Clubs, farmers and families who practise shotgun shooting need a clay target thrower that one person can work from a seat, far from any power supply. The operator readies each throw by hand, loads one clay or a nested pair, and releases it with a cord from the seat. Direction and elevation must be adjustable without steps and stay put from throw to throw. The distance thrown must also be adjustable.

The thrower travels by car and comes apart with ordinary spanners. It stands on uneven grass, or hangs from the towing receiver of a parked vehicle with the operator seated on it. It lives outdoors in rain, dust and clay fragments. People stand nearby, so the space swept by moving parts must be plain to see.

The maker is a tube and sheet metal shop. Its saws mitre to 60 degrees from square at most, and it welds by hand, so every seam needs room for a torch.

| Subject | Target or limit |
|---|---|
| Volume | 2,000 a year |
| Clay | standard: 108 to 110 mm across, 25 mm high, 105 g |
| Throw, single clay | 60 m |
| Elevation | 5 to 30 degrees |
| Hand force to ready a throw | at most 120 N |
| Pull on the cord, toward the operator | at most 40 N |
| Operator's weight | 1,200 N |
| Push against the back support | 300 N |
| Sideways pull on the aiming handhold | 200 N |
| Seat height | 450 to 550 mm |
| Mass | at most 14.4 kg |
| Vehicle receiver | 2 inch (50.8 mm) square, 15.9 mm pin |
| Marking of the swept space | at least 20 mm outside the moving parts |
| Duty | 5,000 throws a year |

**Design reasoning**

**What the throw does to the stand**

A throwing arm that whips round kicks its mount. I estimate 85 N m about the upright axis, first one way and then the other. A 16 kg thrower standing alone resists turning with about 160 N × 0.5 × 0.51 m = 41 N m at its feet, so it would twist on the grass. That rules out a separate stool. The operator sits on the same beam as the thrower, and his weight holds it still.

**One beam, for grass and for the receiver**

The receiver fixes a 50.8 mm square section, so I use that tube, with a 2 mm wall, from nose to tail. A lighter beam would need an adapter. Hung from the receiver's pin, the operator and the thrower's own weight bend the beam with at most about 585 N m. Over 5,860 mm³ that is 100 MPa, against 235 for S235. The beam is in three lengths, none over 483 mm, joined by 6.35 mm flanges in S355 with four M8 bolts a joint.

The legs are 31.75 × 1.5 mm tube, splayed 30 degrees. A steeper leg would spread less, but its top cut would pass the saw's 60 degrees. With the whole 1,200 N on the rear pair and no friction underfoot, each leg sees 600 N × 239 mm / 1,030 mm³ = 139 MPa. Each leg's top plate slides up behind a notched bracket and takes two screws. With those out, the leg drops away for the car.

**Storing the energy without loading the trigger**

A torsion spring round the shaft is the simple choice. To store 55 J over 173 degrees without preload it would end at 36 N m, and the trigger would hold 84 N at the arm's tip. I use an extension spring on a 48 mm crank instead. The arm latches 6.7 degrees short of dead centre, where the spring's lever is only 5 mm: 1,070 N × 5 / 433 = 12 N on the trigger at full tension.

Nearer dead centre the arm might hang. A horn on its tip stops it 0.7 degrees past the latch, where the lever is still 4.5 mm. Friction of 0.12 at the shaft and at the crank pin takes 0.12 × (7 + 6) = 1.6 mm of that.

The spring is 43 mm outside, of 6 mm wire with 28 coils, and gives 9.3 N/mm. Stretched from 14 to 110 mm it releases ½ × 9.3 × (110² − 14²) = 55 J. A nut on the tension bolt moves this, and with it the distance, from 44 to 60 J, and the end of the thread prevents overstretching. The link to the crank pin bows sideways to pass the bearing housing.

**Guiding one clay or two**

The arm is a 6063-T6 extrusion: a 2.5 mm floor with an upright wall, one section for its whole length. A chloroprene rail snaps round the wall's lip and is glued. The clay rolls along it and takes up spin. The rail's upper step meets the shoulder of the second clay in a pair.

A strip of 301 spring steel holds the clays down. It slides 105 mm in a slot, which changes the moment of release and so the direction of flight. A fixed clip would suit either a single or a pair, but not both.

**Latch and cord**

A 25 degree ramp on the arm's tip pushes the trigger back, and the trigger's spring drops it 8 mm deep behind the catch. Pulled 8.5 degrees, it clears by 3 mm. Its fork meets a fixed cross rod at both ends of travel, and the same rod carries the guard hoop. The trigger is clamped to a brass hub, so no cut edge runs as a bearing.

**Aiming that stays put**

A quadrant with pin holes holds firmly but aims in steps. I use two identical die-cast A380 knuckles, one upside down on the other. An M12 cross bolt sets elevation, and an upright M10 carriage bolt in each base sets direction and bank. Friction holds all three, with conical spring washers keeping up the clamping force. The M10 nuts need their full 47 N m, which I estimate holds about 90 N m. Thin locknuts to ISO 10511 might strip at that torque, so the three pivots have full-height ones to ISO 7040.

The handle slopes up 30 degrees toward its free end. In line with the head tube, it would meet the beam above 26 degrees of elevation. The arm's tip passes 43 mm from the grip, so the instructions tell the operator to aim before he cocks the arm, and then to keep his hands off the grip until the arm is forward again. Instructions alone don't protect a hand, so the trigger needs a safety catch. The clamps must hold the aim without him.

**Seat and guard**

Seat and backrest are moulded in PP-GF30, ribbed behind a 3.2 mm skin. The back folds forward on two rivets. Raised, its heels bear on the pan's rear wall.

The guard is an orange HDPE hoop on two sprung steel stays, light and able to recover from a knock. Its ends sit on the cross rod, 395 mm behind the shaft, because a ring fully outside the 446 mm sweep would lie beyond the end of the head tube.

**Making 2,000 a year**

Tube is sawn, drilled in jigs, welded and powder coated, with vent holes in the closed legs. Flanges, leg plates and feet, four to a thrower, are blanked. Brackets are stamped. Pads, straps, anchor, link and trigger are laser cut, and folded where needed with an inside radius of at least one thickness. Shaft and crank pin are turned from hexagon bar, which leaves a seat for a spanner. Castings and rigid mouldings need draft and even walls. Screws, bushes, circlips and the beam plug are bought in standard sizes.

**Order of assembly**

The beam lengths, legs and head are welded and coated first. The beam is bolted up, the legs go in, and the seat is screwed on from below. One knuckle goes on the beam and the other on the head, which also gets its trigger, and the two are joined. Stays and hoop follow. The arm is built on the bench with its shaft, crank pin and link, then dropped into the housing and held by a circlip. The mainspring is hooked in last, with the arm forward and the spring at its shortest, and the tension nut then draws it taut.

**Check against the brief**

- Volume: not shown; the processes above suit 2,000 a year, but the welding hours must be added up.
- Clay: met; the arm is open on one side, so 108 mm fits like 110, and the clip adjusts from 25 mm for a single to 34.5 for a pair.
- Throw of 60 m: missed. I estimate 45 to 50 m, to be tested. The spring's hooks already bear about 1,050 MPa at 1,020 N, and the knuckles an estimated 146 MPa of their 160 MPa yield. More energy means a heavier spring and mount: would the buyer trade mass for distance?
- Elevation: met. It runs from 0 to 38 degrees, and only above 35 must the head first be swivelled, so that the handle passes beside the beam. At 30 degrees the grip lies level, its axis at 533.8 − 205.3 × 0.5 + 91 × 0.866 = 510 mm. That leaves 510 − 12.5 − 460 = 37 mm over the beam for the fingers.
- Readying force: met. At full tension the worst point is 804 N × 43 mm / 433 mm = 80 N at the tip. At rest the tip is some 1.5 m ahead of the backrest, so the seated reach must still be worked out.
- Cord: met. The trigger spring asks 58 N × 28 / 91 = 18 N at the end of the pull, and I expect up to 25 N with friction, or about 30 N for a level pull with the head raised 30 degrees.
- Operator's weight: missed when hung from a vehicle, to be tested on the legs. Legs (139 MPa) and evenly loaded seat straps (159 MPa) stay below 235 MPa, but the leg brackets and a lopsided seat load are still to be proved. Hung from a vehicle, the rear joint's flanges fail a simple sum: 4,100 N a bolt × 21 mm / 171 mm³ = 504 MPa, over 355. They must be thicker.
- Back support: to be tested. Each heel takes at least 150 N × 250 / 38 = 990 N, and more if it bears above its lower edge.
- Handhold: to be tested. 200 N at its far end, at most 339 mm from the upright axis, is 68 N m, against about 90 held by estimate.
- Seat height: met on the legs, 465 + 28 to 42 = 493 to 507 mm. Hung, it needs a receiver centred 392 to 478 mm up: do the buyer's vehicles have that?
- Mass: missed, about 16 kg by adding up the pieces, and the changes named here add more. What can the buyer accept?
- Receiver: met, 50.8 mm square with a 16.5 mm hole for the 15.9 mm pin.
- Uneven grass: missed. Four legs of fixed length can rock, so one must adjust.
- Weather and dust: to be tested. Steel is coated or plated, but the seat beam and the handle need drain holes at their lowest points, and the bushes need seals.
- Car: missed. Spanners part beam, legs and head, but screws must replace the split pins of the 0.9 m hoop.
- Torch room: to be tried in the 30 degree corner under each leg's top.
- Marking: missed. The hoop outlines the sweep, but it runs close to the tip's circle at the sides and under the arm behind. It must run at least 446 + 20 = 466 mm from the shaft, its ends on a longer head tube, low enough to leave the fingers room under the handle.
- Duty: missed. The mainspring's hooks work above their endurance limit, so it is a wear part. Screwed-in end plugs must replace the hooks, and a cover must catch a broken spring; the plugs' length and the cover's room round the swinging spring are to be worked out. The knuckles need thicker legs, to be sized for repeated kicks.

Two more weak spots remain. At full tension with the clip right in, the kick can match the clamps' grip and the aim may creep. Gritted friction shims must raise that grip, to be measured on the painted faces after repeated changes of aim. The arm has no hard stop either: a clay takes up the energy, but released empty the arm overruns until the link strikes the housing. It must be uncocked by hand. A rubber buffer must take that blow, tested at full tension, so that the cord can uncock it from the seat; its place and size are to be worked out.

The model that follows has none of these changes yet. Its release waits for all of them, for the open tests and for the buyer's answers.

design.py (build123d, millimetres) builds the pieces and their assembly, and ends with product, the parts list, where each made piece names the folder of its shop programs. Its other words: bodies: what moves as one, the first standing still; joins: how the copies of a body hold; joints: a tree, each at 0 in the pose drawn; after: joints that move first; holds_by: the pair that keeps a setting, or hand, or load; flexible: thin and springy; stops: copies that meet at the end of a range; loops: pins that close a linkage; followers: pushed along until they touch; springs: their two ends; cables: drawn only; order: each copy with the way it comes from, and how far; show: about six seconds of the product at work; comes_out: pulls right out; along: threaded on before the wire is fixed; prop: only held or worked on; in_place: wound, tied or threaded where it sits; carries: the load of its use; yearly: how many are made in a year; spec: the ratings, loads, sizes and flows of such a product. Part 1 of 2:

FILE: design.py
"""Seated clay target thrower. x: the operator's right, y: forward, z: up."""
from math import acos, asin, atan2, cos, degrees, hypot, radians, sin, sqrt, tan

from build123d import *


THICK, PLATE, SHEET = 7.94, 4.76, 3.42  # steel gauges; the thick one takes an M8 thread
WALL = 1.5  # of legs, head and handle
CLEAR = {5: 5.5, 6: 6.6, 8: 9, 10: 11, 12: 13}  # clearance holes
VENT = 8  # drains and vents of closed tubes

# Beam: y = 0 at the front legs
BEAM, BEAM_WALL, BEAM_R, BEAM_TOP = 50.8, 2, 4, 460  # mates with a 2 inch hitch receiver
BEAM_Z = BEAM_TOP - BEAM / 2
NOSE, JOINTS, TAIL = 42, (-447, -924), -1162
FLANGE_T, FLANGE_W, FLANGE_PITCH, FLANGE_DRAIN = 6.35, 115, (93, 29), 30
FRONT_L, MIDDLE_L, HITCH_L = NOSE - JOINTS[0] - FLANGE_T, JOINTS[0] - JOINTS[1] - 2 * FLANGE_T, JOINTS[1] - TAIL - FLANGE_T
HITCH_HOLE, HITCH_HOLE_AT = 16.5, 50  # for the 5/8 inch hitch pin
NECK, NECK_L = 10.58, 6.6  # the largest square neck of a DIN 603 M10 carriage bolt
ENTRY_HOLE, NECK_HOLE, NECK_SQUARE = 25, 16, 11  # pass its head and neck when coated
PAD_W, PAD_L, PAD_TOP = 80, 83, BEAM_TOP + PLATE  # the same pad lies under the seat
STRAP_L, STRAP_W = 190, 32
CORNER = 3

# Legs
LEG_STATIONS = (0, -869)
BRACKET_W, BRACKET_H, BRACKET_DEEP = 83, 53, 14.3
NOTCH_W, NOTCH_DOWN = 39, 27.5  # clears the leg's weld
LEG_BOLT_PITCH, LEG_BOLT_DOWN = 48, 13
LEG_D, SPLAY, LEG_Z = 31.75, 30, 417
LEG_X = BEAM / 2 + BRACKET_DEEP - PLATE
LEG_L = (LEG_Z - SHEET) / cos(radians(SPLAY))
LEG_PLATE_W, LEG_PLATE_H, LEG_PLATE_UP = 63, 78, 3.5  # slides up behind the bracket
FOOT, FOOT_X = 69, LEG_X + LEG_L * sin(radians(SPLAY))

# Seat pan: origin on its underside, below the hinge
HINGE_Y, HINGE_UP, HINGE_PIN = -890, 43, 5
SKIN, RIB, DRAFT = 3.2, 2.4, 0.6
PAN_W, PAN_L, PAN_CORNER, PAN_EDGE, PAN_DRAFT = 312, 298, 14, 7, 2
PAN_TOP = [(-20, 28), (60, 30), (150, 37), (240, 41), (310, 39)]
DECK_INSET, DECK_UP, SKIRT = 13, 0.8, 4.5  # only the middle ribs reach below the skirt
BAR_YS, BAR_H, BAR_LIP, BAR_LIP_H = (-12, 24), 33, 1.5, 9
SLOT_X, SLOT_YS = 128, (48, 266)
BOSS_X, BOSS_YS, BOSS_D, BOSS_HOLE = 85, (90, 240), 9.8, 4.1
PAN_RIB_XS, PAN_RIB_YS = (-BOSS_X, -28, 28, BOSS_X), (35, BOSS_YS[0], 165, BOSS_YS[1])
SEAT_SCREWS = [(side * BOSS_X, y) for y in BOSS_YS for side in (-1, 1)]
EAR_T, EAR_R, EAR_TOE = 5.5, 10, 33
EAR_RIB = 4  # runs on under the skin from each ear, and from in front of each heel of the backrest

# Backrest: origin on the hinge; its side lines (y, z) are swept round the sitter
CURVE_R, POST_X, POST_W, POST_WALL, HEEL = 1200, 128, 34, 2.9, -38
PANEL_W, PANEL_Z, PANEL_R, PANEL_EDGE, PANEL_PROUD, RIM = 310, (163, 337), 12, 2.4, 0.3, 12
BACK_FRONT = [(2, -HINGE_UP), (3.3, -6), (-3, 13), (2, 24), (-7, 42), (-13, 105), (-8, 163), (7, 250), (16, 343)]
POST_REAR = [(-21, -HINGE_UP), (-39, 45), (-41, 110), (-34, 164), (-17, 252), (3, 343)]
RIB_REAR = [(-22, 155), (-16, 252), (2, 343)]
LATTICE, BACK_BOSS_IN = (52, 110, 160), 21
EJECTOR_D, EJECTOR_ZS = 5.6, (-22, 34, 324)  # round pads on the ribs of the uprights
EAR_XS = [POST_X + side * (POST_W + EAR_T + 0.4) / 2 for side in (-1, 1)]
FOLD = 85

# Knuckle
KNUCKLE_H, KNUCKLE_R, KNUCKLE_DEEP, KNUCKLE_WEB, KNUCKLE_RIM = 69, 28, 20, 6.5, 7
BASE_D, BASE_T, WINDOW_TOP, CAST_DRAFT = 70, 7, 39, 2
RIB_FOOT, RIB_TOP = 23, 48  # the gussets behind its legs
ROOT_R, POCKET_R, EDGE_ROUND = 8, 3, 2  # its legs take the kick of every throw, so their roots and the window are well rounded
CORE_L, CORE_W, CORE_DEEP, CORE_DRAFT = 34, 8, 4, 25  # hollows under the roots keep the wall even
PAN, TILT = 2.5, 18  # the aim: to the right, and up

# Head: origin on the cross bolt, y along the head tube
HEAD_W, HEAD_H, HEAD_R, HEAD_ENDS = 38.1, 19.05, 2.5, (-210, 263)
HEAD_LOW = KNUCKLE_H + PLATE
HEAD_MID, HEAD_TOP = HEAD_LOW + HEAD_H / 2, HEAD_LOW + HEAD_H
SHAFT_Y, TRIGGER_Y, ROD_Y, SPARE_Y = 238, -181, -157, -198
HOUSING_D, HOUSING_BORE, HOUSING_L, HOUSING_LOW, HOUSING_HOLE = 22.225, 16, 62, 63, 22.5
LUG_X, LUG_R, LUG_MID_R = 32, 12, 18
ANCHOR_Y, ANCHOR_TOP, GUSSET_L, GUSSET_TIP = -200.5, 132, 38, 20
WING_X, WING_DOWN, WING_UP, ANCHOR_HOLE = 50, 21, 19, 10.5
HANDLE_D, HANDLE_L, HANDLE_AT, HANDLE_RISE = 19.05, 112, (33, 91), 30  # it slopes up, to leave fingers room over the beam
GRIP_D, GRIP_L, GRIP_END, GRIP_BORE = 25, 98, 3, 18.5
GRIP_BEADS = (20, 45, 70)  # rings inside

# Arm: origin on the shaft, at the floor's underside; it points along y
ARM_Z, SKEW, FLOOR = 156, 3, 2.5
ARM_EDGE, WALL_X, WALL_H, LIP_X = -65, 22, 29, 32
ARM_ROOT, ARM_TIP, RAMP = -88, 433, 25
CATCH_X, HORN_X, LATCH_Y, HORN_Y = 6, -4, 421, 446  # the notch lies far enough toward the wall to latch 6.7 degrees short of dead centre
CUTTER_R = 3  # inside corners of the tip
CLIP_X, GROOVE_W, GROOVE_DEEP, GROOVE_END = -25, 8, 0.8, 425
# In cocking the ramp pushes the trigger back; it drops into the notch behind the catch, and the horn stops the arm just beyond.
ARM_PLAN = [(LIP_X + 1, ARM_ROOT), (LIP_X + 1, ARM_TIP - (LIP_X - CATCH_X) * tan(radians(RAMP))), (CATCH_X + 1, ARM_TIP), (CATCH_X, ARM_TIP),
            (CATCH_X, LATCH_Y, CUTTER_R), (HORN_X, LATCH_Y, CUTTER_R), (HORN_X, HORN_Y, 2), (CLIP_X + 4.5, 438.5, 1.5), (CLIP_X + 4.5, GROOVE_END, CUTTER_R),
            (CLIP_X - 4.5, GROOVE_END, CUTTER_R), (CLIP_X - 4.5, 434.5, 1.5), (ARM_EDGE + 2, 419.5, 6), (ARM_EDGE - 1, 411), (ARM_EDGE - 1, -12), (-4, ARM_ROOT)]
RAIL_ENDS, RAIL_COVER = (113, 424), 3  # it ends short of the trigger, and so can't hold it back
RAIL_FACE, RAIL_LOW = 14, 15  # meets a single clay's shoulder, or the upper rim of a pair
RAIL_STEP_X, RAIL_STEP_Z = 7, 25  # meets the upper shoulder of a pair, above its centre of mass
ANGLE_W, ANGLE_H, ANGLE_ENDS, ANGLE_MITRE = 34.925, 25.4, (-20, 86), 25
WALL_BOLT_YS, WALL_BOLT_Z = (-70, -24), 17
CLIP_T, CLIP_W, CLIP_RADII, CLIP_SCREW_YS = 0.76, 22, (4, 10, 4, 4, 4), (20, -20)
CLIP_CORNER, CLIP_LEAF_HOLE, CLIP_SET = 6, 6.5, -6  # it is bent open by CLIP_SET, against the wing nut
CLIP_LINE = [(44, 0), (-38, 0), (-52, 26), (-12, 39), (84, 33.9), (98, 42), (105, 62)]  # foot, heel, leaf, knee, a lead-in of 30 degrees, tab
# The clip slides in a slot and so times the throw. It is drawn right in, where a single clay goes 40 degrees left;
# set out by CLIP_FOR_SINGLE, or CLIP_FOR_PAIR, the clays fly where the head points.
CLIP_SLOT_W, CLIP_TRAVEL, CLIP_FOR_SINGLE, CLIP_FOR_PAIR = 5.6, 105, 90, 70
CLAY_D, CLAY_H, CLAY_NEST, CLAY_Y = 110, 25, 9.5, 103

# Drive
CRANK = 48
PIN_AT = (CRANK * sin(radians(SKEW)), -CRANK * cos(radians(SKEW)))
SEAT_AF, SEAT_T, TAPPED = 23.812, 5, 16  # shaft and crank pin bear on the arm by a hexagon, which a 24 spanner holds; M10
BUSH_WALL, JOURNAL_FIT, END_PLAY = 1, 0.04, 0.6  # the journals are f7 once plated
SHAFT_BUSH, LINK_BUSH = (14, 12), (12, 7)  # bore and length of flanged composite bushes
CIRCLIP_GROOVE, CIRCLIP_GROOVE_W, STUB = {14: 13.4, 12: 11.5}, 1.1, 2.5  # DIN 471
COLLAR_D, COLLAR_L = 19, ARM_Z - HOUSING_LOW - HOUSING_L - BUSH_WALL
SHAFT_GROOVE_AT = COLLAR_L + HOUSING_L + 2 * BUSH_WALL + END_PLAY
SPRING_Z = 119
LINK_Z = SPRING_Z - PLATE / 2
PIN_D, PIN_L = 18, ARM_Z - LINK_Z + BUSH_WALL - LINK_BUSH[1] - END_PLAY
PIN_GROOVE_AT = ARM_Z - LINK_Z + BUSH_WALL
SLEEVE_D, SLEEVE_WALL, SLEEVE_L = 25.4, 3.5, 29  # the link's thrust face
LINK_EYE, LINK_EYE_R, LINK_L, LINK_TAB, LINK_BOW = LINK_BUSH[0] + 2 * BUSH_WALL, 14, 83, 10, (-8, -25)
LINK_BENDS, LINK_BEND_R, LINK_K = ((26, 5), (55, -10)), 2 * PLATE, 0.43  # place and angle: the hook comes back into the plane of the eye
HOOK_HOLE, HOOK_SET = 8, 0.8
# 9.3 N/mm, wound without initial tension: 1020 N cocked and 55 J a throw as drawn, 44 to 60 J over the range of the nut.
SPRING_D, SPRING_WIRE, SPRING_COILS, SPRING_PRELOAD = 43, 6, 28, 14
TENSION = [-12, 5.5]  # from just taut to the end of the bolt's thread, which keeps the spring from being overstretched
SPRING_Y = SHAFT_Y - CRANK - LINK_L - HOOK_SET
BOLT_ROD, BOLT_PITCH, BOLT_L, BOLT_FLAT, BOLT_EYE_AT = 9.525, 25.4 / 16, 105, 24, 12  # 3/8-16 UNC, cut on the rod's own size

# Trigger: origin on its pivot, outline in (y, z). It catches 8 deep and, pulled, clears by 3; the cord takes 20 to 25 N.
HUB_HOLE, HUB_D, HUB_BORE, HUB_COLLAR_D, HUB_COLLAR_T, HUB_PLAY = 13, 12.85, 8.5, 17.462, 3, 0.5  # turns in both walls of the head tube
TRIGGER_X, PULL = HEAD_W / 2 + HUB_COLLAR_T, 8.5
ROD_D, FORK_AT = 9.525, ROD_Y - TRIGGER_Y  # its fork stops it both ways on the hoop's rod, whose hole is drilled in one jig with the pivot's
FORK_TOP, FORK_LOW = ROD_D / 2, -ROD_D / 2 - FORK_AT * sin(radians(PULL))
TRIGGER_LINE = [(-10, -29, 3), (8, -29, 8), (10, -15, 3), (FORK_AT + 7, -15, 3), (FORK_AT + 7, FORK_LOW), (FORK_AT - 7, FORK_LOW, 3), (FORK_AT - 7, FORK_TOP, 3),
                (FORK_AT + 7, FORK_TOP), (FORK_AT + 7, 11, 3), (8.2, 11, 5), (-11.4, 100, 4), (-30, 100, 8), (-11, 22, 20)]
CORD_AT, RETURN_AT, TRIGGER_EYE = (-19, 91), (-2.5, 29), 5
RETURN_D, RETURN_WIRE, RETURN_COILS = 10, 1.5, 22  # 45 N at rest
TAB_Y, TAB_Z, TAB_W, TAB_L, TAB_EYE = -120, 97, 10, 24, 4  # holds the trigger spring

# Hoop: origin in the middle of its cross rod
HOOP_D, HOOP_WALL, HOOP_BEND_R, HOOP_END = 12.7, 1.5, 380, 29
HOOP_CORNERS = [(230, 0, 0), (457, 271, 63), (441, 619, 42), (183, 879, 0)]  # right half: lifted by the stay, drooping in front
ROD_L, SPLIT_PIN_X, SPLIT_PIN_HOLE = 94, 37, 2
STAY_D, STAY_LOOP_R, STAY_NECK, STAY_KINK_R, STAY_EYE_R, STAY_WRAP = 5.9, 7.1, 22, 15, 9.8, 275  # spring-tempered, to come back from a knock

LOW = (Align.CENTER, Align.CENTER, Align.MIN)
HIGH = (Align.CENTER, Align.CENTER, Align.MAX)
ALONG_X, ALONG_Y, FLIP = Rot(0, 90, 0), Rot(-90, 0, 0), Rot(180, 0, 0)  # z turned onto +x, +y and -z


def polygon(points):
    """A face through the points; a third number rounds that corner."""
    face = Face(Wire.make_polygon([p[:2] for p in points]))
    for x, y, radius in (p for p in points if len(p) == 3):
        face = face.fillet_2d(radius, [min(face.vertices(), key=lambda v: hypot(v.X - x, v.Y - y))])
    return face if face.normal_at().Z > 0 else -face


def plate(outline, thickness):
    with BuildPart() as part:
        extrude(outline, thickness, dir=(0, 0, 1))
    return part.part


def tube(d, wall, length):
    with BuildPart() as part:
        Cylinder(d / 2, length, align=LOW)
        Hole(d / 2 - wall)
    return part.part


def box_tube(w, h, wall, radius, start, end):
    with BuildPart() as part:
        with BuildSketch(Plane.XZ.offset(-end)):
            RectangleRounded(w, h, radius)
            RectangleRounded(w - 2 * wall, h - 2 * wall, radius - wall, mode=Mode.SUBTRACT)
        extrude(amount=end - start)
    return part.part


# ---------------------------------------------------------------- stand

def make_front_beam():
    with BuildPart() as part:
        add(box_tube(BEAM, BEAM, BEAM_WALL, BEAM_R, NOSE - FRONT_L, NOSE))
        Hole(NECK_HOLE / 2)
        Cylinder(ENTRY_HOLE / 2, BEAM, align=HIGH, mode=Mode.SUBTRACT)
    return part.part


def make_seat_beam():
    return box_tube(BEAM, BEAM, BEAM_WALL, BEAM_R, -MIDDLE_L, 0)


def make_hitch_stub():
    with BuildPart() as part:
        add(box_tube(BEAM, BEAM, BEAM_WALL, BEAM_R, 0, HITCH_L))
        with Locations(Plane.YZ * Pos(HITCH_HOLE_AT, 0)):
            Hole(HITCH_HOLE / 2)
    return part.part


def flange_outline():
    with BuildSketch() as sketch:
        RectangleRounded(FLANGE_W, BEAM, CORNER)
        Circle(FLANGE_DRAIN / 2, mode=Mode.SUBTRACT)
        with GridLocations(*FLANGE_PITCH, 2, 2):
            Circle(CLEAR[8] / 2, mode=Mode.SUBTRACT)
    return sketch.sketch


def make_flange():
    return plate(flange_outline(), FLANGE_T)


def pad_outline():
    with BuildSketch() as sketch:
        RectangleRounded(PAD_W, PAD_L, CORNER)
        Rectangle(NECK_SQUARE, NECK_SQUARE, mode=Mode.SUBTRACT)
    return sketch.sketch


def make_pad():
    return plate(pad_outline(), PLATE)


def strap_outline():
    with BuildSketch() as sketch:
        RectangleRounded(STRAP_L, STRAP_W, CORNER)
        with GridLocations(2 * BOSS_X, 0, 2, 1):
            Circle(CLEAR[5] / 2, mode=Mode.SUBTRACT)
    return sketch.sketch


def make_seat_strap():
    return plate(strap_outline(), PLATE)


def make_leg_bracket():
    """A shallow channel, open to +z; its top edge is at x = 0 and the notch takes the leg."""
    with BuildPart() as part:
        with BuildSketch(Plane.YZ):
            with Locations((0, BRACKET_DEEP)):
                RectangleRounded(BRACKET_W, 2 * BRACKET_DEEP, 2 * PLATE)
                RectangleRounded(BRACKET_W - 2 * PLATE, 2 * (BRACKET_DEEP - PLATE), PLATE, mode=Mode.SUBTRACT)
            split(bisect_by=Plane.XZ.offset(-BRACKET_DEEP))
        extrude(amount=BRACKET_H)
        with BuildSketch():
            SlotCenterPoint((BRACKET_H, 0), (NOTCH_DOWN, 0), NOTCH_W)
            with Locations((LEG_BOLT_DOWN, 0)), GridLocations(0, LEG_BOLT_PITCH, 1, 2):
                Circle(CLEAR[8] / 2)
        extrude(amount=PLATE, mode=Mode.SUBTRACT)
    return part.part


def make_leg():
    with BuildPart() as part:
        with Locations((0, 0, -LEG_D)):
            add(tube(LEG_D, WALL, LEG_L + 2 * LEG_D))
        split(bisect_by=Plane((0, 0, 0), z_dir=(sin(radians(SPLAY)), 0, cos(radians(SPLAY)))))
        split(bisect_by=Plane((0, 0, LEG_L), z_dir=(cos(radians(SPLAY)), 0, -sin(radians(SPLAY)))))
    return part.part


LEG_PLATE_HOLES = [(side * LEG_BOLT_PITCH / 2, BEAM_TOP - LEG_BOLT_DOWN - LEG_Z) for side in (-1, 1)]


def leg_plate_outline():
    with BuildSketch() as sketch:
        with Locations((0, LEG_PLATE_UP)):
            RectangleRounded(LEG_PLATE_W, LEG_PLATE_H, CORNER)
        Circle(VENT / 2, mode=Mode.SUBTRACT)
    return sketch.sketch


def make_leg_plate():
    with BuildPart() as part:
        extrude(leg_plate_outline(), THICK)
        with Locations(*LEG_PLATE_HOLES):
            Hole(8 / 2)  # M8
    return part.part


def foot_outline():
    with BuildSketch() as sketch:
        RectangleRounded(FOOT, FOOT, 2)
        Circle(VENT / 2, mode=Mode.SUBTRACT)
    return sketch.sketch


def make_foot():
    return plate(foot_outline(), SHEET)


# ---------------------------------------------------------------- seat

def pan_block(inset, drop, edge):
    """The pan's solid form; its rear edge follows the heels of the backrest."""
    with BuildPart() as part:
        with BuildSketch() as plan:
            Rectangle(PAN_W - 2 * inset, PAN_L - inset, align=(Align.CENTER, Align.MIN))
            with Locations((0, CURVE_R)):
                Circle(CURVE_R - BACK_FRONT[0][0] - inset, mode=Mode.INTERSECT)
            fillet(plan.vertices(), max(PAN_CORNER - inset, 6))
        extrude(amount=50, taper=PAN_DRAFT)
        with BuildSketch(Plane.YZ.offset(-PAN_W)):
            with BuildLine():
                top = Spline([(y, z - drop) for y, z in PAN_TOP])
                Polyline(top @ 1, (PAN_TOP[-1][0], -1), (PAN_TOP[0][0], -1), top @ 0)
            make_face()
        extrude(amount=2 * PAN_W, mode=Mode.INTERSECT)
        if edge:
            fillet(part.faces().sort_by(Axis.Z)[-1].edges(), edge)
    return part.part


def pan_bar(inset):
    """The raised rear edge between the uprights."""
    with BuildPart() as part:
        with BuildSketch(Pos(0, sum(BAR_YS) / 2)):
            Rectangle(2 * (EAR_XS[0] + 1 - inset), BAR_YS[1] - BAR_YS[0] - 2 * inset)
        extrude(amount=BAR_H - inset, taper=DRAFT)
        fillet(part.edges().filter_by(Axis.X).group_by(Axis.Z)[-1], PAN_EDGE - inset)
    return part.part


def pan_room():
    """The hollow under the pan, between its ribs and screw bosses."""
    top = 45
    ribs = [(x, PAN_L / 2, RIB, PAN_L + 40) for x in PAN_RIB_XS] + [(0, y, PAN_W, RIB) for y in PAN_RIB_YS]
    for side in (-1, 1):
        ribs += [(side * x, 0, EAR_RIB, 2 * reach) for x, reach in ((EAR_XS[0], PAN_L), (POST_X, PAN_RIB_YS[0]), (EAR_XS[1] - 1.5, PAN_RIB_YS[1]))]
    hollow = pan_block(SKIN, SKIN - DECK_UP, PAN_EDGE - SKIN)
    with BuildPart() as pins, Locations(*SEAT_SCREWS):
        Cone(BOSS_HOLE / 2, BOSS_HOLE / 2 - 0.4, top, align=LOW)
    with BuildPart() as part:
        add([hollow, pan_bar(SKIN)])
        for x, y, w, h in ribs:
            with BuildSketch(Plane((x, y, top), x_dir=(1, 0, 0), z_dir=(0, 0, -1))):
                Rectangle(w, h)
            extrude(amount=top + 1, taper=DRAFT, mode=Mode.SUBTRACT)
        with Locations(*SEAT_SCREWS):
            Cone(BOSS_D / 2, BOSS_D / 2 + 0.45, top, align=LOW, mode=Mode.SUBTRACT)
        add(pins.part & hollow)
    return part.part

def make_seat_pan(drilled=True):
    with BuildPart() as ear:
        with BuildSketch(Plane.YZ):
            with BuildLine():
                crown = CenterArc((0, HINGE_UP), EAR_R, 45, 130)
                Polyline(crown @ 1, (BAR_YS[0] - 0.5, 0), (EAR_TOE + 1, 0), (EAR_TOE, 27), crown @ 0)
            make_face()
        extrude(amount=EAR_T, both=True)
        with BuildSketch():
            Rectangle(EAR_T, 80)
        extrude(amount=HINGE_UP + 2 * EAR_R, taper=DRAFT, mode=Mode.INTERSECT)
    with BuildPart() as part:
        add([pan_block(0, 0, PAN_EDGE), pan_block(DECK_INSET, -DECK_UP, 0), pan_bar(0)])
        with BuildSketch(Pos(0, BAR_YS[0])):
            Rectangle(2 * EAR_XS[0], 2 * BAR_LIP)
        extrude(amount=BAR_LIP_H, taper=DRAFT)
        with Locations(*[(side * x, 0) for x in EAR_XS for side in (-1, 1)]):
            add(ear.part)
        add(pan_room(), mode=Mode.SUBTRACT)
        with BuildPart(mode=Mode.SUBTRACT):
            Box(2 * PAN_W, 3 * PAN_L, SKIRT, align=LOW)
            with BuildSketch(Plane((0, (PAN_RIB_YS[0] + BOSS_YS[1]) / 2, SKIRT), x_dir=(1, 0, 0), z_dir=(0, 0, -1))):
                Rectangle(2 * BOSS_X + 30, BOSS_YS[1] - PAN_RIB_YS[0] + 30)
            extrude(amount=SKIRT, taper=30, mode=Mode.SUBTRACT)
        with BuildSketch(Plane.XY.offset(20)):
            with Locations(*[(side * SLOT_X, y) for y in SLOT_YS for side in (-1, 1)]):
                SlotOverall(8, 4)
        extrude(amount=30, taper=-DRAFT, mode=Mode.SUBTRACT)
        if drilled:
            with Locations(Plane.YZ * Pos(0, HINGE_UP)):
                Hole(HINGE_PIN / 2)
    return part.part


def behind(side_line, shift=0):
    """All that lies behind a side line of the backrest."""
    line = [(y - shift, z) for y, z in side_line]
    axis = Axis((0, CURVE_R, 0), (0, 0, 1))
    with BuildPart() as part:
        with BuildSketch(Pos(0, CURVE_R) * Rot(0, 0, -12) * Pos(0, -CURVE_R) * Plane.YZ.location):
            with BuildLine():
                if side_line is BACK_FRONT:  # heel, hinge lobe and the nib that rests on the folded seat
                    Polyline(line[:4])
                    Spline(line[3:5], tangents=[(-1, 1), (-0.2, 1)])
                    Spline(line[4:], tangents=[(-0.2, 1), (0.06, 1)])
                else:
                    Spline(line)
                Polyline(line[-1], (line[-1][0], 420), (-100, 420), (-100, -100), (line[0][0], -100), line[0])
            make_face()
        revolve(axis=axis, revolution_arc=24)
    return part.part

def drafted(x, z, w, h, radius=0, angle=0, pocket=False):
    """A prism through the backrest: a wall narrows toward the rear, a pocket widens."""
    start = Plane((x, -44, z), x_dir=(-1, 0, 0), z_dir=(0, 1, 0)) if pocket else Plane((x, 30, z), x_dir=(1, 0, 0), z_dir=(0, -1, 0))
    with BuildPart() as part:
        with BuildSketch(start):
            RectangleRounded(w, h, radius, rotation=angle) if radius else Rectangle(w, h, rotation=angle)
        extrude(amount=74, taper=DRAFT)
    return part.part


def web(a, b):
    dx, dz = b[0] - a[0], b[1] - a[1]
    return drafted(a[0] + dx / 2, a[1] + dz / 2, hypot(dx, dz), RIB, angle=degrees(atan2(dz, dx)))


def make_backrest(drilled=True):
    low, high = PANEL_Z
    mid, left, right = (low + high) / 2, POST_X - POST_W / 2 + 1.5, POST_X + POST_W / 2 - 1.5
    hollow = behind(BACK_FRONT, SKIN)
    bosses = [Plane((0, 30, z), z_dir=(0, -1, 0)) for z in (low + BACK_BOSS_IN, high - BACK_BOSS_IN)]
    with BuildPart() as lattice:  # the pockets of one upright
        add(drafted(POST_X, (HEEL + high) / 2, POST_W - 2 * POST_WALL, high - HEEL - 2 * POST_WALL, pocket=True))
        webs = [((POST_X, HEEL), (POST_X, high))] + [((left, z), (right, z)) for z in LATTICE[1:]]
        for z0, z1 in (*zip(LATTICE, LATTICE[1:]), (mid + 6, high - 2)):
            webs += [((left, z0), (right, z1)), ((right, z0), (left, z1))]
        add([web(*ends) for ends in webs], mode=Mode.SUBTRACT)
        pads = [(POST_X, z) for z in EJECTOR_ZS] + [(x, z) for x in (left, right) for z in (*LATTICE[1:], mid)]
        with Locations(*[Plane((x, 30, z), z_dir=(0, -1, 0)) for x, z in pads]):
            Cone(EJECTOR_D / 2, EJECTOR_D / 2 - 0.8, 75, align=LOW, mode=Mode.SUBTRACT)
        add(hollow, mode=Mode.INTERSECT)
    with BuildPart() as pins, Locations(*bosses):
        Cone(1.6, 2.3, 64, align=LOW)
    with BuildPart() as posts:
        add([drafted(side * POST_X, (HEEL + high) / 2, POST_W, high - HEEL) for side in (-1, 1)])
        add(behind(POST_REAR), mode=Mode.SUBTRACT)
        add(behind(BACK_FRONT), mode=Mode.INTERSECT)
    with BuildPart() as ribs:
        add([web((side * left, mid), (0, z)) for side in (-1, 1) for z in (low + 2, high - 2)])
        add([web((-left, mid), (left, mid)), web((0, low + 1), (0, high - 1))])
        with Locations(*bosses):
            Cone(4.4, 3.7, 64, align=LOW)
        add(behind(RIB_REAR), mode=Mode.SUBTRACT)
        add(behind(BACK_FRONT, SKIN / 2), mode=Mode.INTERSECT)
    with BuildPart() as part:
        add(drafted(0, mid, PANEL_W, high - low, PANEL_R) & behind(BACK_FRONT, -PANEL_PROUD))
        fillet(part.faces().filter_by(GeomType.REVOLUTION)[0].edges(), PANEL_EDGE)
        add(behind(BACK_FRONT, RIM), mode=Mode.SUBTRACT)
        room = drafted(0, mid, PANEL_W - 2 * SKIN, high - low - 2 * SKIN, PANEL_R - SKIN, pocket=True)
        add((room - web((-PANEL_W, mid), (PANEL_W, mid))) & hollow, mode=Mode.SUBTRACT)
        add([posts.part, ribs.part])
        add([lattice.part, lattice.part.mirror(Plane.YZ)], mode=Mode.SUBTRACT)
        add(pins.part & hollow, mode=Mode.SUBTRACT)
        if drilled:
            with Locations(Plane.YZ):
                Hole((HINGE_PIN + 0.3) / 2)
    return part.part


# ---------------------------------------------------------------- mount and head

def knuckle_cores():
    with BuildPart() as part:
        with BuildSketch(), GridLocations(0, 2 * KNUCKLE_R - KNUCKLE_RIM, 1, 2):
            SlotOverall(CORE_L, CORE_W)
        extrude(amount=CORE_DEEP, taper=CORE_DRAFT)
        fillet(part.edges().group_by(Axis.Z)[-1], EDGE_ROUND)
    return part.part


def make_knuckle(drilled=True):
    """The friction face is x = 0; two knuckles meet there, one upside down."""
    lean, inner = tan(radians(CAST_DRAFT / 2)), KNUCKLE_R - KNUCKLE_RIM
    with BuildPart() as part:
        with BuildSketch(Plane.ZY):
            SlotCenterPoint((0, 0), (KNUCKLE_H, 0), 2 * KNUCKLE_R)
        extrude(amount=KNUCKLE_DEEP, taper=CAST_DRAFT)
        with BuildSketch(Plane.ZY.offset(KNUCKLE_WEB)):
            SlotCenterPoint((0, 0), (KNUCKLE_H, 0), 2 * inner)
        pocket = extrude(amount=KNUCKLE_DEEP, taper=-CAST_DRAFT, mode=Mode.PRIVATE)
        add(pocket.fillet(POCKET_R, pocket.faces().sort_by(Axis.X)[-1].edges()), mode=Mode.SUBTRACT)
        fillet(part.faces().sort_by(Axis.X)[0].inner_wires()[0].edges(), EDGE_ROUND)
        with BuildSketch(Plane.ZY):
            RectangleRounded(2 * WINDOW_TOP, 2 * inner, ROOT_R)
        extrude(amount=KNUCKLE_DEEP, taper=-CAST_DRAFT, mode=Mode.SUBTRACT)
        with BuildSketch():
            with GridLocations(0, 2 * KNUCKLE_R - KNUCKLE_RIM, 1, 2):
                with Locations((RIB_FOOT / 2, 0)):
                    Trapezoid(KNUCKLE_RIM, RIB_FOOT, 90 - CAST_DRAFT, rotation=-90)
        gussets = extrude(amount=RIB_TOP, mode=Mode.PRIVATE)
        add(gussets.split(Plane((RIB_FOOT, 0, 0), z_dir=(-RIB_TOP, 0, -RIB_FOOT))))
        split(bisect_by=Plane.XY.offset(1))
        with BuildSketch():
            Circle(BASE_D)  # trimmed below, so that the fillets run out at the base's rim
        base = extrude(amount=BASE_T, mode=Mode.PRIVATE)
        for side in (-1, 1):
            base = base.split(Plane((0, 0, BASE_T), z_dir=(-side * lean, 0, -1)))
        add(base)
        left, right = (half.fillet(ROOT_R, [e for e in half.edges().filter_by_position(Axis.Z, BASE_T - 1, BASE_T) if 1 < abs(e.center().X) < KNUCKLE_R])
                       for half in part.part.split(Plane.YZ, Keep.BOTH))
        add(left + right, mode=Mode.REPLACE)
        Cylinder(BASE_D / 2, 2 * KNUCKLE_H, align=LOW, mode=Mode.INTERSECT)
        add(knuckle_cores(), mode=Mode.SUBTRACT)
        if drilled:
            with Locations(FLIP):  # the countersink clears the bolt's square neck
                CounterSinkHole(CLEAR[10] / 2, NECK_HOLE / 2, BASE_T, 90)
            with Locations(Plane.YZ * Pos(0, KNUCKLE_H)):
                Hole(CLEAR[12] / 2)
    return part.part


def disc_outline():
    with BuildSketch() as sketch:
        Circle(BASE_D / 2)
        Rectangle(NECK_SQUARE, NECK_SQUARE, mode=Mode.SUBTRACT)
    return sketch.sketch


def make_head_disc():
    return plate(disc_outline(), PLATE)


HEAD_CROSS_HOLES = [(ROD_Y, 9.7), (TRIGGER_Y, HUB_HOLE), (SPARE_Y, 6)]


def make_head_tube():
    with BuildPart() as part:
        add(box_tube(HEAD_W, HEAD_H, WALL, HEAD_R, *HEAD_ENDS))
        Hole(NECK_HOLE / 2)
        Cylinder(ENTRY_HOLE / 2, HEAD_H, align=LOW, mode=Mode.SUBTRACT)
        with Locations((0, SHAFT_Y)):
            Hole(HOUSING_HOLE / 2)
        for y, d in HEAD_CROSS_HOLES:
            with Locations(Plane.YZ * Pos(y, 0)):
                Hole(d / 2)
    return part.part


def make_housing():
    with BuildPart() as part:
        Cylinder(HOUSING_D / 2, HOUSING_L, align=LOW)
        with Locations(Pos(0, 0, HOUSING_L), FLIP):
            CounterSinkHole(HOUSING_BORE / 2, HOUSING_BORE / 2 + BUSH_WALL, HOUSING_L, 90)
    return part.part


def stay_plate_outline():
    lean = degrees(acos((LUG_MID_R - LUG_R) / LUG_X))
    with BuildSketch() as sketch:
        Circle(LUG_MID_R)
        with GridLocations(2 * LUG_X, 0, 2, 1):
            Circle(LUG_R)
        corners = [(r * cos(radians(lean)) + x, r * sin(radians(lean))) for x, r in ((0, LUG_MID_R), (LUG_X, LUG_R))]
        for side in (-1, 1):
            add(polygon([(side * x, y) for x, y in corners + [(x, -y) for x, y in corners[::-1]]]))
        Circle(HOUSING_HOLE / 2, mode=Mode.SUBTRACT)
    return sketch.sketch


def make_stay_plate():
    with BuildPart() as part:
        extrude(stay_plate_outline(), THICK, dir=(0, 0, 1))
        with GridLocations(2 * LUG_X, 0, 2, 1):
            Hole(8 / 2)  # M8
    return part.part


ANCHOR_H, ANCHOR_BEND_X = ANCHOR_TOP - HEAD_TOP, -HEAD_W / 2 + 2 * PLATE
ANCHOR_WALL = [(ANCHOR_BEND_X, 0), (HEAD_W / 2, 0), (HEAD_W / 2, -WING_DOWN), (WING_X, -WING_DOWN, CORNER),
               (WING_X, WING_UP, CORNER), (HEAD_W / 2 - 1, WING_UP, CORNER), (9, ANCHOR_H, 6), (ANCHOR_BEND_X, ANCHOR_H)]
ANCHOR_GUSSET = [(PLATE, 0), (GUSSET_L, 0), (GUSSET_L, 12, CORNER), (GUSSET_TIP, ANCHOR_H, CORNER), (PLATE, ANCHOR_H)]


def make_anchor():
    """Takes the tension bolt and carries the handle; origin on the head tube, in its front face."""
    with BuildPart() as part:
        with BuildSketch(Plane.XZ):
            add(polygon(ANCHOR_WALL))
        extrude(amount=PLATE)
        with BuildSketch(Plane.YZ.offset(-HEAD_W / 2)):
            add(polygon(ANCHOR_GUSSET))
        extrude(amount=PLATE)
        with BuildSketch(Pos(ANCHOR_BEND_X, PLATE)):
            Circle(2 * PLATE)
            Circle(PLATE, mode=Mode.SUBTRACT)
            Rectangle(20, 20, align=Align.MAX, mode=Mode.INTERSECT)
        extrude(amount=ANCHOR_H)
        with Locations(Plane.XZ * Pos(0, SPRING_Z - HEAD_TOP)):
            Cylinder(ANCHOR_HOLE / 2, 3 * PLATE, mode=Mode.SUBTRACT)
    return part.part


def make_handle():
    """Mitred where it meets the anchor; y is its upper side."""
    with BuildPart() as part:
        with Locations((0, 0, -HANDLE_D)):
            add(tube(HANDLE_D, WALL, HANDLE_L + HANDLE_D))
        split(bisect_by=Plane((0, 0, 0), z_dir=(0, -sin(radians(HANDLE_RISE)), cos(radians(HANDLE_RISE)))))
    return part.part


def make_grip():
    with BuildPart() as part:
        with BuildSketch(Plane.XZ):
            inside = GRIP_L - GRIP_END
            add(polygon([(GRIP_BORE / 2, 0), (GRIP_D / 2, 0), (GRIP_D / 2, GRIP_L - 16), (GRIP_D / 2 - 1, GRIP_L, 2.5),
                         (2, GRIP_L), (2, inside), (GRIP_BORE / 2, inside, 1),
                         *[(GRIP_BORE / 2 - high, z + dz) for z in GRIP_BEADS[::-1] for high, dz in ((0, 2), (0.2, 0), (0, -2))]]))
        revolve(axis=Axis.Z)
    return part.part


# ---------------------------------------------------------------- arm and drive

WALL_BACK, LIP_LOW, EDGE_R = WALL_X + FLOOR, WALL_H - FLOOR, 0.8
ARM_SECTION = [(x, z, EDGE_R) for x, z in ((ARM_EDGE, FLOOR), (ARM_EDGE, 0), (LIP_X, 0), (LIP_X, FLOOR), (WALL_BACK, FLOOR),
                                           (WALL_BACK, LIP_LOW), (LIP_X, LIP_LOW), (LIP_X, WALL_H), (WALL_X, WALL_H))]
ARM_SECTION += [(WALL_X, FLOOR)] + [(CLIP_X + k * GROOVE_W / 2, FLOOR - low) for k, low in ((1, 0), (0.8, GROOVE_DEEP), (-0.8, GROOVE_DEEP), (-1, 0))]
PIN_BOLT_HOLE, PIN_BOLT_SINK, ARM_HOLES = 10.5, 11.5, [(0, 0), PIN_AT]
CLIP_SLOT_YS = CLIP_SCREW_YS[1] + 0.3, CLIP_SCREW_YS[0] + CLIP_TRAVEL - 0.3  # its ends stop the screws


def make_arm():
    with BuildPart() as part:
        with BuildSketch(Plane.XZ.offset(-ARM_ROOT)):
            add(polygon(ARM_SECTION))
        extrude(amount=ARM_ROOT - ARM_TIP - 20)
        extrude(polygon(ARM_PLAN), WALL_H, mode=Mode.INTERSECT)
        with BuildSketch():
            SlotCenterPoint((CLIP_X, sum(CLIP_SLOT_YS) / 2), (CLIP_X, CLIP_SLOT_YS[0]), CLIP_SLOT_W)
        extrude(amount=FLOOR, mode=Mode.SUBTRACT)
        with Locations(*ARM_HOLES):
            Hole(PIN_BOLT_HOLE / 2)
        with Locations(*[Plane.YZ * Pos(y, WALL_BOLT_Z) for y in WALL_BOLT_YS]):
            Hole(CLEAR[6] / 2)
    return part.part


# The rail snaps round the arm's lip
RAIL_BACK, RAIL_TOP, RAIL_JAW = LIP_X + RAIL_COVER, WALL_H + RAIL_COVER, LIP_LOW + 0.3
RAIL_SECTION = [(RAIL_FACE, RAIL_LOW, 1.4), (WALL_X, RAIL_LOW), (WALL_X, WALL_H), (LIP_X, WALL_H), (LIP_X, RAIL_JAW), (LIP_X - 4, RAIL_JAW),
                (LIP_X - 4, RAIL_JAW - RAIL_COVER, 1.4), (RAIL_BACK, RAIL_JAW - RAIL_COVER, 1.4), (RAIL_BACK, RAIL_TOP, 1.4),
                (RAIL_STEP_X, RAIL_TOP, 1.4), (RAIL_STEP_X, RAIL_STEP_Z, 1.4), (RAIL_FACE, RAIL_STEP_Z, 1)]


def make_rail():
    with BuildPart() as part:
        with BuildSketch(Plane.XZ.offset(-RAIL_ENDS[1])):
            add(polygon(RAIL_SECTION))
        extrude(amount=RAIL_ENDS[1] - RAIL_ENDS[0])
    return part.part


ANGLE_HOLES = [(WALL_X - x, -y) for x, y in ARM_HOLES]


def make_crank_angle():
    """Lies in the arm's corner and ties the crank pin to the shaft; origin on its heel, y toward the arm's root."""
    with BuildPart() as part:
        with BuildSketch(Plane.XZ.offset(-ANGLE_ENDS[0])):
            add(polygon([(0, 0), (0, ANGLE_H), (PLATE, ANGLE_H), (PLATE, PLATE), (ANGLE_W, PLATE), (ANGLE_W, 0)]))
        extrude(amount=ANGLE_ENDS[0] - ANGLE_ENDS[1])
        split(bisect_by=Plane((0, ANGLE_ENDS[1], 0), z_dir=(-sin(radians(ANGLE_MITRE)), -cos(radians(ANGLE_MITRE)), 0)))
        with Locations(*[(x, y, PLATE) for x, y in ANGLE_HOLES]):
            CounterSinkHole(PIN_BOLT_HOLE / 2, PIN_BOLT_SINK / 2, PLATE, 90)
        with Locations(*[Plane.YZ * Pos(-y, WALL_BOLT_Z - FLOOR) for y in WALL_BOLT_YS]):
            Hole(CLEAR[6] / 2)
    return part.part


TAP_DRILL, DRILLED = 8.5, TAPPED + 6
DRILL_POINT = TAP_DRILL / 2 / tan(radians(59))
SHAFT_SIZES = COLLAR_D, COLLAR_L, SHAFT_BUSH[0], SHAFT_GROOVE_AT
PIN_SIZES = PIN_D, PIN_L, LINK_BUSH[0], PIN_GROOVE_AT


def hung_pin(d, shoulder, bore, groove_at):
    """Hangs under the arm by an M10 bolt: hexagon, neck, and a journal with a circlip's groove."""
    r, root, groove_end = (bore - JOURNAL_FIT) / 2, CIRCLIP_GROOVE[bore] / 2, groove_at + CIRCLIP_GROOVE_W
    with BuildPart() as part:
        with BuildSketch():
            RegularPolygon(SEAT_AF / 2, 6, major_radius=False)
        extrude(amount=-SEAT_T)
        with BuildSketch(Plane.XZ):
            add(polygon([(0, 0), (d / 2, 0), (d / 2, -shoulder), (r, -shoulder), (r, -groove_at), (root, -groove_at), (root, -groove_end), (r, -groove_end),
                         (r, 0.7 - groove_end - STUB), (r - 0.7, -groove_end - STUB), (0, -groove_end - STUB)]))
        revolve(axis=Axis.Z)
        with BuildSketch(Plane.XZ):
            add(polygon([(0, 0), (0, -DRILLED - DRILL_POINT), (TAP_DRILL / 2, -DRILLED), (TAP_DRILL / 2, -TAPPED), (5, -TAPPED), (5, 0)]))
        revolve(axis=Axis.Z, mode=Mode.SUBTRACT)
    return part.part


def make_shaft():
    return hung_pin(*SHAFT_SIZES)


def make_crank_pin():
    return hung_pin(*PIN_SIZES)


def make_sleeve():
    return tube(SLEEVE_D, SLEEVE_WALL, SLEEVE_L)


def link_outline(eye=LINK_EYE):
    """The flat blank: it bows to the left, round the housing of the cocked arm."""
    inner, outer = LINK_BOW
    end = -LINK_L - 9
    with BuildSketch() as sketch:
        add(polygon([(7, -12), (-11, 8.5), (outer, -10, 20), (outer, -65, 16), (-LINK_TAB, -81, 3), (-LINK_TAB, end, 4), (LINK_TAB, end, 4),
                     (LINK_TAB, -71, 7), (inner, -61, 7), (inner, -19, 7)]))
        Circle(LINK_EYE_R)
        Circle(eye / 2, mode=Mode.SUBTRACT)
        with Locations((0, -LINK_L)):
            Circle(HOOK_HOLE / 2, mode=Mode.SUBTRACT)
    return sketch.sketch


def folded(blank, at, angle):
    """Bends what lies beyond y = -at, upward if the angle is positive."""
    allowance = radians(abs(angle)) * (LINK_BEND_R + LINK_K * PLATE)
    start = at - allowance / 2
    axis = Axis((0, -start, PLATE + LINK_BEND_R), (-1, 0, 0)) if angle > 0 else Axis((0, -start, -LINK_BEND_R), (1, 0, 0))
    with BuildPart() as part:
        add(blank.split(Plane.XZ.offset(start), Keep.BOTTOM))
        revolve(part.faces().sort_by(Axis.Y)[0], axis, abs(angle))
        add((Pos(0, allowance) * blank.split(Plane.XZ.offset(start + allowance))).rotate(axis, abs(angle)))
    return part.part


def make_link():
    with BuildPart() as part:
        add(folded(folded(plate(link_outline(), PLATE), *LINK_BENDS[1]), *LINK_BENDS[0]))
        with Locations(FLIP):
            CounterSinkHole(LINK_EYE / 2, LINK_EYE / 2 + BUSH_WALL, PLATE, 90)
    return part.part


def free_length(outside, wire, coils):
    """Of a close-wound spring, between the wire's centres at the crowns of its hooks; inside the hooks it is one wire less."""
    return coils * wire + 2 * (outside - wire)

SPRING_FREE, RETURN_FREE = free_length(SPRING_D, SPRING_WIRE, SPRING_COILS), free_length(RETURN_D, RETURN_WIRE, RETURN_COILS)
SPRING_L = SPRING_FREE + SPRING_PRELOAD
BOLT_Y, NUT_Y = SPRING_Y - SPRING_L + BOLT_EYE_AT - HOOK_SET, ANCHOR_Y - PLATE - 2
BOLT_THREAD = round(NUT_Y + TENSION[1] - BOLT_Y + BOLT_L, 1)


def make_mainspring():
    return tube(SPRING_D, SPRING_WIRE, SPRING_L)


def make_tension_bolt():
    """Along z from its flattened end, by which a spanner holds it while the nut is set."""
    thick, wide, blend = 0.4 * BOLT_ROD, 1.96 * BOLT_ROD, 1.2 * BOLT_ROD
    with BuildPart() as part:
        with BuildSketch(Plane.XY.offset(BOLT_FLAT)) as flat:
            Rectangle(wide, thick)
        extrude(amount=-BOLT_FLAT)
        add(flat.sketch)
        with BuildSketch(Plane.XY.offset(BOLT_FLAT + blend)):
            Circle(BOLT_ROD / 2, mode=Mode.ADD)
        loft()
        with Locations((0, 0, BOLT_FLAT + blend)):
            Cylinder(BOLT_ROD / 2, BOLT_L - BOLT_FLAT - blend, align=LOW)
        with Locations(Plane.XZ * Pos(0, BOLT_EYE_AT)):
            Hole(HOOK_HOLE / 2)
    return part.part


def clip_leaf():
    """The frame of the clip's upper leaf where the setting screw passes."""
    (y0, z0), (y1, z1) = CLIP_LINE[3:5]
    slope = (z1 - z0) / (y1 - y0)
    return Pos(0, CLIP_SCREW_YS[0], z0 + slope * (CLIP_SCREW_YS[0] - y0)) * Rot(degrees(atan2(slope, 1)), 0, 0)


def make_clip():
    """Origin in the middle of the foot's thickness. The knee is drawn 0.5 into the clay; the wing nut sets it to about 2 N, on one clay or two."""
    with BuildPart() as part:
        with BuildLine(Plane.YZ) as line:
            FilletPolyline(CLIP_LINE, radius=[r + CLIP_T / 2 for r in CLIP_RADII])
        with BuildSketch(Plane.XZ.offset(-CLIP_LINE[0][0])):
            Rectangle(CLIP_W, CLIP_T)
        sweep(path=line.line)
        fillet([e for e in part.edges() if abs(e.length - CLIP_T) < 0.01 and min(hypot(e.center().Y - y, e.center().Z - z) for y, z in (CLIP_LINE[0], CLIP_LINE[-1])) < 0.1], CLIP_CORNER)
        with Locations(*[(0, y) for y in CLIP_SCREW_YS]):
            Cylinder(CLEAR[5] / 2, 2, mode=Mode.SUBTRACT)
        with Locations(clip_leaf()):
            Cylinder(CLIP_LEAF_HOLE / 2, 2, mode=Mode.SUBTRACT)
    return part.part

def trigger_outline():
    with BuildSketch() as sketch:
        add(polygon(TRIGGER_LINE))
        for at, d in (((0, 0), HUB_BORE), (CORD_AT, TRIGGER_EYE), (RETURN_AT, TRIGGER_EYE)):
            with Locations(at):
                Circle(d / 2, mode=Mode.SUBTRACT)
    return sketch.sketch


def make_trigger():
    return plate(trigger_outline(), PLATE)


def make_trigger_hub():
    """Bolt and nut clamp the trigger on its collar, and the three turn as one."""
    with BuildPart() as part:
        Cylinder(HUB_D / 2, HEAD_W + HUB_PLAY, align=HIGH)
        chamfer(part.edges().filter_by(GeomType.CIRCLE).sort_by(Axis.Z)[0], 0.3)
        Cylinder(HUB_COLLAR_D / 2, HUB_COLLAR_T, align=LOW)
        Hole(HUB_BORE / 2)
    return part.part


def tab_outline():
    with BuildSketch() as sketch:
        with Locations((0, (TAB_W - TAB_L) / 2)):
            RectangleRounded(TAB_W, TAB_L, CORNER)
        Circle(TAB_EYE / 2, mode=Mode.SUBTRACT)
    return sketch.sketch


def make_spring_tab():
    return plate(tab_outline(), SHEET)


HEAD = Pos(0, 0, PAD_TOP + KNUCKLE_H) * Rot(0, 0, -PAN) * Rot(TILT, 0, 0)
RETURN_ENDS = [Vector(TRIGGER_X + PLATE / 2, TRIGGER_Y + RETURN_AT[0] + 0.9, HEAD_MID + RETURN_AT[1]), Vector((HEAD_W + SHEET) / 2, TAB_Y - 0.9, TAB_Z)]
RETURN_L = (RETURN_ENDS[1] - RETURN_ENDS[0]).length


def make_trigger_spring():
    return tube(RETURN_D, RETURN_WIRE, RETURN_L)


# ---------------------------------------------------------------- guard

def make_hoop_rod():
    with BuildPart() as part:
        Cylinder(ROD_D / 2, ROD_L, rotation=(0, 90, 0))
        with GridLocations(2 * SPLIT_PIN_X, 0, 2, 1):
            Hole(SPLIT_PIN_HOLE / 2)
    return part.part


def hoop_path():
    half = [(HOOP_END, 0, 0), *HOOP_CORNERS]
    with BuildLine() as line:
        FilletPolyline(half + [(-x, y, z) for x, y, z in half[::-1]], radius=HOOP_BEND_R)
    return line.wire()


def make_hoop():
    with BuildPart() as part:
        with BuildSketch(Plane.YZ.offset(HOOP_END)):
            Circle(HOOP_D / 2)
            Circle(HOOP_D / 2 - HOOP_WALL, mode=Mode.SUBTRACT)
        sweep(path=hoop_path())
        with GridLocations(2 * SPLIT_PIN_X, 0, 2, 1):
            Cylinder(SPLIT_PIN_HOLE / 2, 2 * HOOP_D, mode=Mode.SUBTRACT)
    return part.part


# A stay runs straight from its kink to the underside of the eye that carries the hoop.
STAY_ROOT = Vector(LUG_X, SHAFT_Y, HEAD_LOW + STAY_D / 2)
STAY_REACH = hoop_path().closest_points(Vertex(*HOOP_CORNERS[2]))[0] + Vector(0, ROD_Y, HEAD_MID) - STAY_ROOT
STAY_RUN = sqrt(STAY_REACH.X ** 2 + STAY_REACH.Y ** 2 - STAY_LOOP_R ** 2) - STAY_NECK
STAY_SPAN = hypot(STAY_RUN, STAY_REACH.Z - STAY_KINK_R)
STAY_RISE = degrees(atan2(STAY_REACH.Z - STAY_KINK_R, STAY_RUN) + asin((STAY_KINK_R - STAY_EYE_R) / STAY_SPAN))
STAY_L = sqrt(STAY_SPAN ** 2 - (STAY_KINK_R - STAY_EYE_R) ** 2)


def stay_path():
    with BuildLine() as line:
        ring = CenterArc((0, 0), STAY_LOOP_R, 270 - STAY_WRAP, STAY_WRAP)
        run = Line(ring @ 1, (STAY_NECK, -STAY_LOOP_R))
        for radius, angle, length in ((STAY_KINK_R, STAY_RISE, STAY_L), (STAY_EYE_R, STAY_WRAP, 0)):
            axle = Axis(run @ 1 + (run % 1).rotate(Axis.Y, -90) * radius, (0, -1, 0))
            run = ThreePointArc([Vector(Vertex(run @ 1).rotate(axle, angle * k / 2)) for k in range(3)])
            if length:
                run = Line(run @ 1, run @ 1 + (run % 1) * length)
    return line.wire()


def make_stay():
    path = stay_path()
    with BuildPart() as part:
        with BuildSketch(Plane(path @ 0, z_dir=path % 0)):
            Circle(STAY_D / 2)
        sweep(path=path)
    return part.part


# ---------------------------------------------------------------- bought

HEX = {5: (8, 3.5, 4.7, 6.2), 6: (10, 4, 5.2, 7), 8: (13, 5.3, 6.8, 9.2), 10: (16, 6.4, 8.4, 11.4), 12: (18, 7.5, 10.8, 14.4),
       BOLT_ROD: (14.3, 6, 8.4, 11.5)}  # across flats; head, nut, locknut
WASHER = {5: (5.3, 10, 1), 8: (8.4, 16, 1.6), 10: (10.5, 20, 2), 12: (13, 24, 2.5)}
CONICAL = {10: (10.5, 23, 2.5), 12: (13, 29, 3)}  # DIN 6796, pressed flat: they keep the aim clamped as the paint beds in


def make_bolt(d, length):
    with BuildPart() as part:
        with BuildSketch():
            RegularPolygon(HEX[d][0] / 2, 6, major_radius=False)
        extrude(amount=HEX[d][1])
        Cylinder(d / 2, length, align=HIGH)
    return part.part


def make_screw(d, length, head_d, head_h):
    with BuildPart() as part:
        Cylinder(head_d / 2, head_h, align=LOW)
        fillet(part.edges().sort_by(Axis.Z)[-1], head_d / 8)
        Cylinder(d / 2, length, align=HIGH)
    return part.part


def make_nut(d, lock=True):
    with BuildPart() as part:
        with BuildSketch():
            RegularPolygon(HEX[d][0] / 2, 6, major_radius=False)
        extrude(amount=HEX[d][2])
        if lock:
            Cylinder(0.45 * HEX[d][0], HEX[d][3], align=LOW)
        Hole(d / 2)
    return part.part


def make_washer(d, sizes=WASHER):
    bore, outside, thick = sizes[d]
    return tube(outside, (outside - bore) / 2, thick)


SPRING_WASHER_T = 2


def make_spring_washer():
    with BuildPart() as part:
        add(tube(14.8, 3, SPRING_WASHER_T))
        with Locations(Location((7.4, 0, SPRING_WASHER_T / 2), (30, 0, 0))):
            Box(7.4, 0.5, 8, mode=Mode.SUBTRACT)
    return part.part


def make_carriage_bolt():
    with BuildPart() as part:
        with Locations((0, 0, -11.9)):
            Sphere(16.9)
        split(bisect_by=Plane.XY)
        Box(NECK, NECK, NECK_L, align=HIGH)
        Cylinder(10 / 2, 30, align=HIGH)
    return part.part


def make_plug():
    bore = BEAM - 2 * BEAM_WALL
    with BuildPart() as part:
        with BuildSketch():
            RectangleRounded(BEAM, BEAM, BEAM_R)
        extrude(amount=5)
        fillet(part.edges().group_by(Axis.Z)[-1], 2)
        with BuildSketch():
            RectangleRounded(bore, bore, BEAM_R - BEAM_WALL)
            Rectangle(bore - 4, bore - 4, mode=Mode.SUBTRACT)
        extrude(amount=-17)
    return part.part


def make_wing_nut():
    with BuildPart() as part:
        Cone(5, 4, 6.5, align=LOW)
        with BuildSketch(Plane.XZ):
            add(polygon([(-4, 2.3), (4, 2.3), (12.5, 10.5), (9, 13), (4, 6.5), (-4, 6.5), (-9, 13), (-12.5, 10.5)]))
        extrude(amount=1, both=True)
        Hole(2.5)
    return part.part


RIVET_GRIP = 44.6


def make_rivet():
    """Its tail is hollow and rolled over, so that the shank doesn't swell in the plastic; drawn solid"""
    with BuildPart() as part:
        with BuildSketch(Plane.XZ):
            add(polygon([(0, 3), (4.4, 3, 2.9), (4.4, 0), (2.5, 0), (2.5, -RIVET_GRIP), (4.4, -RIVET_GRIP), (4.4, -RIVET_GRIP - 3, 2.9), (0, -RIVET_GRIP - 3)]))
        revolve(axis=Axis.Z)
    return part.part


def make_bush(bore, length):
    with BuildPart() as part:
        Cylinder(bore / 2 + BUSH_WALL, length - BUSH_WALL, align=HIGH)
        Cylinder(bore / 2 + 4, BUSH_WALL, align=LOW)
        Hole(bore / 2)
    return part.part


def make_circlip(shaft):
    inner = CIRCLIP_GROOVE[shaft] / 2
    with BuildPart() as part:
        with BuildSketch():
            with Locations((0, 0.4)):
                Circle(inner + 0.12 * shaft)
            with Locations((0, -inner - 1)):
                RectangleRounded(10, 4.6, 1.5)
            Circle(inner, mode=Mode.SUBTRACT)
            Rectangle(3.3, 2 * inner, align=(Align.CENTER, Align.MAX), mode=Mode.SUBTRACT)
            with Locations((-3.3, -inner - 1), (3.3, -inner - 1)):
                Circle(0.85, mode=Mode.SUBTRACT)
        extrude(amount=1)
    return part.part


def make_split_pin():
    with BuildPart() as part:
        with BuildSketch(Plane.XZ):
            add(polygon([(0.8, 1), (-0.8, 1), (-0.8, -13), (-6, -17), (-5.5, -17.6), (0, -13.6), (7, -19), (7.5, -18.4), (0.8, -13)]))
            with Locations((0, 2.25)):
                Circle(1.75)
                Circle(0.9, mode=Mode.SUBTRACT)
        extrude(amount=0.5, both=True)
    return part.part
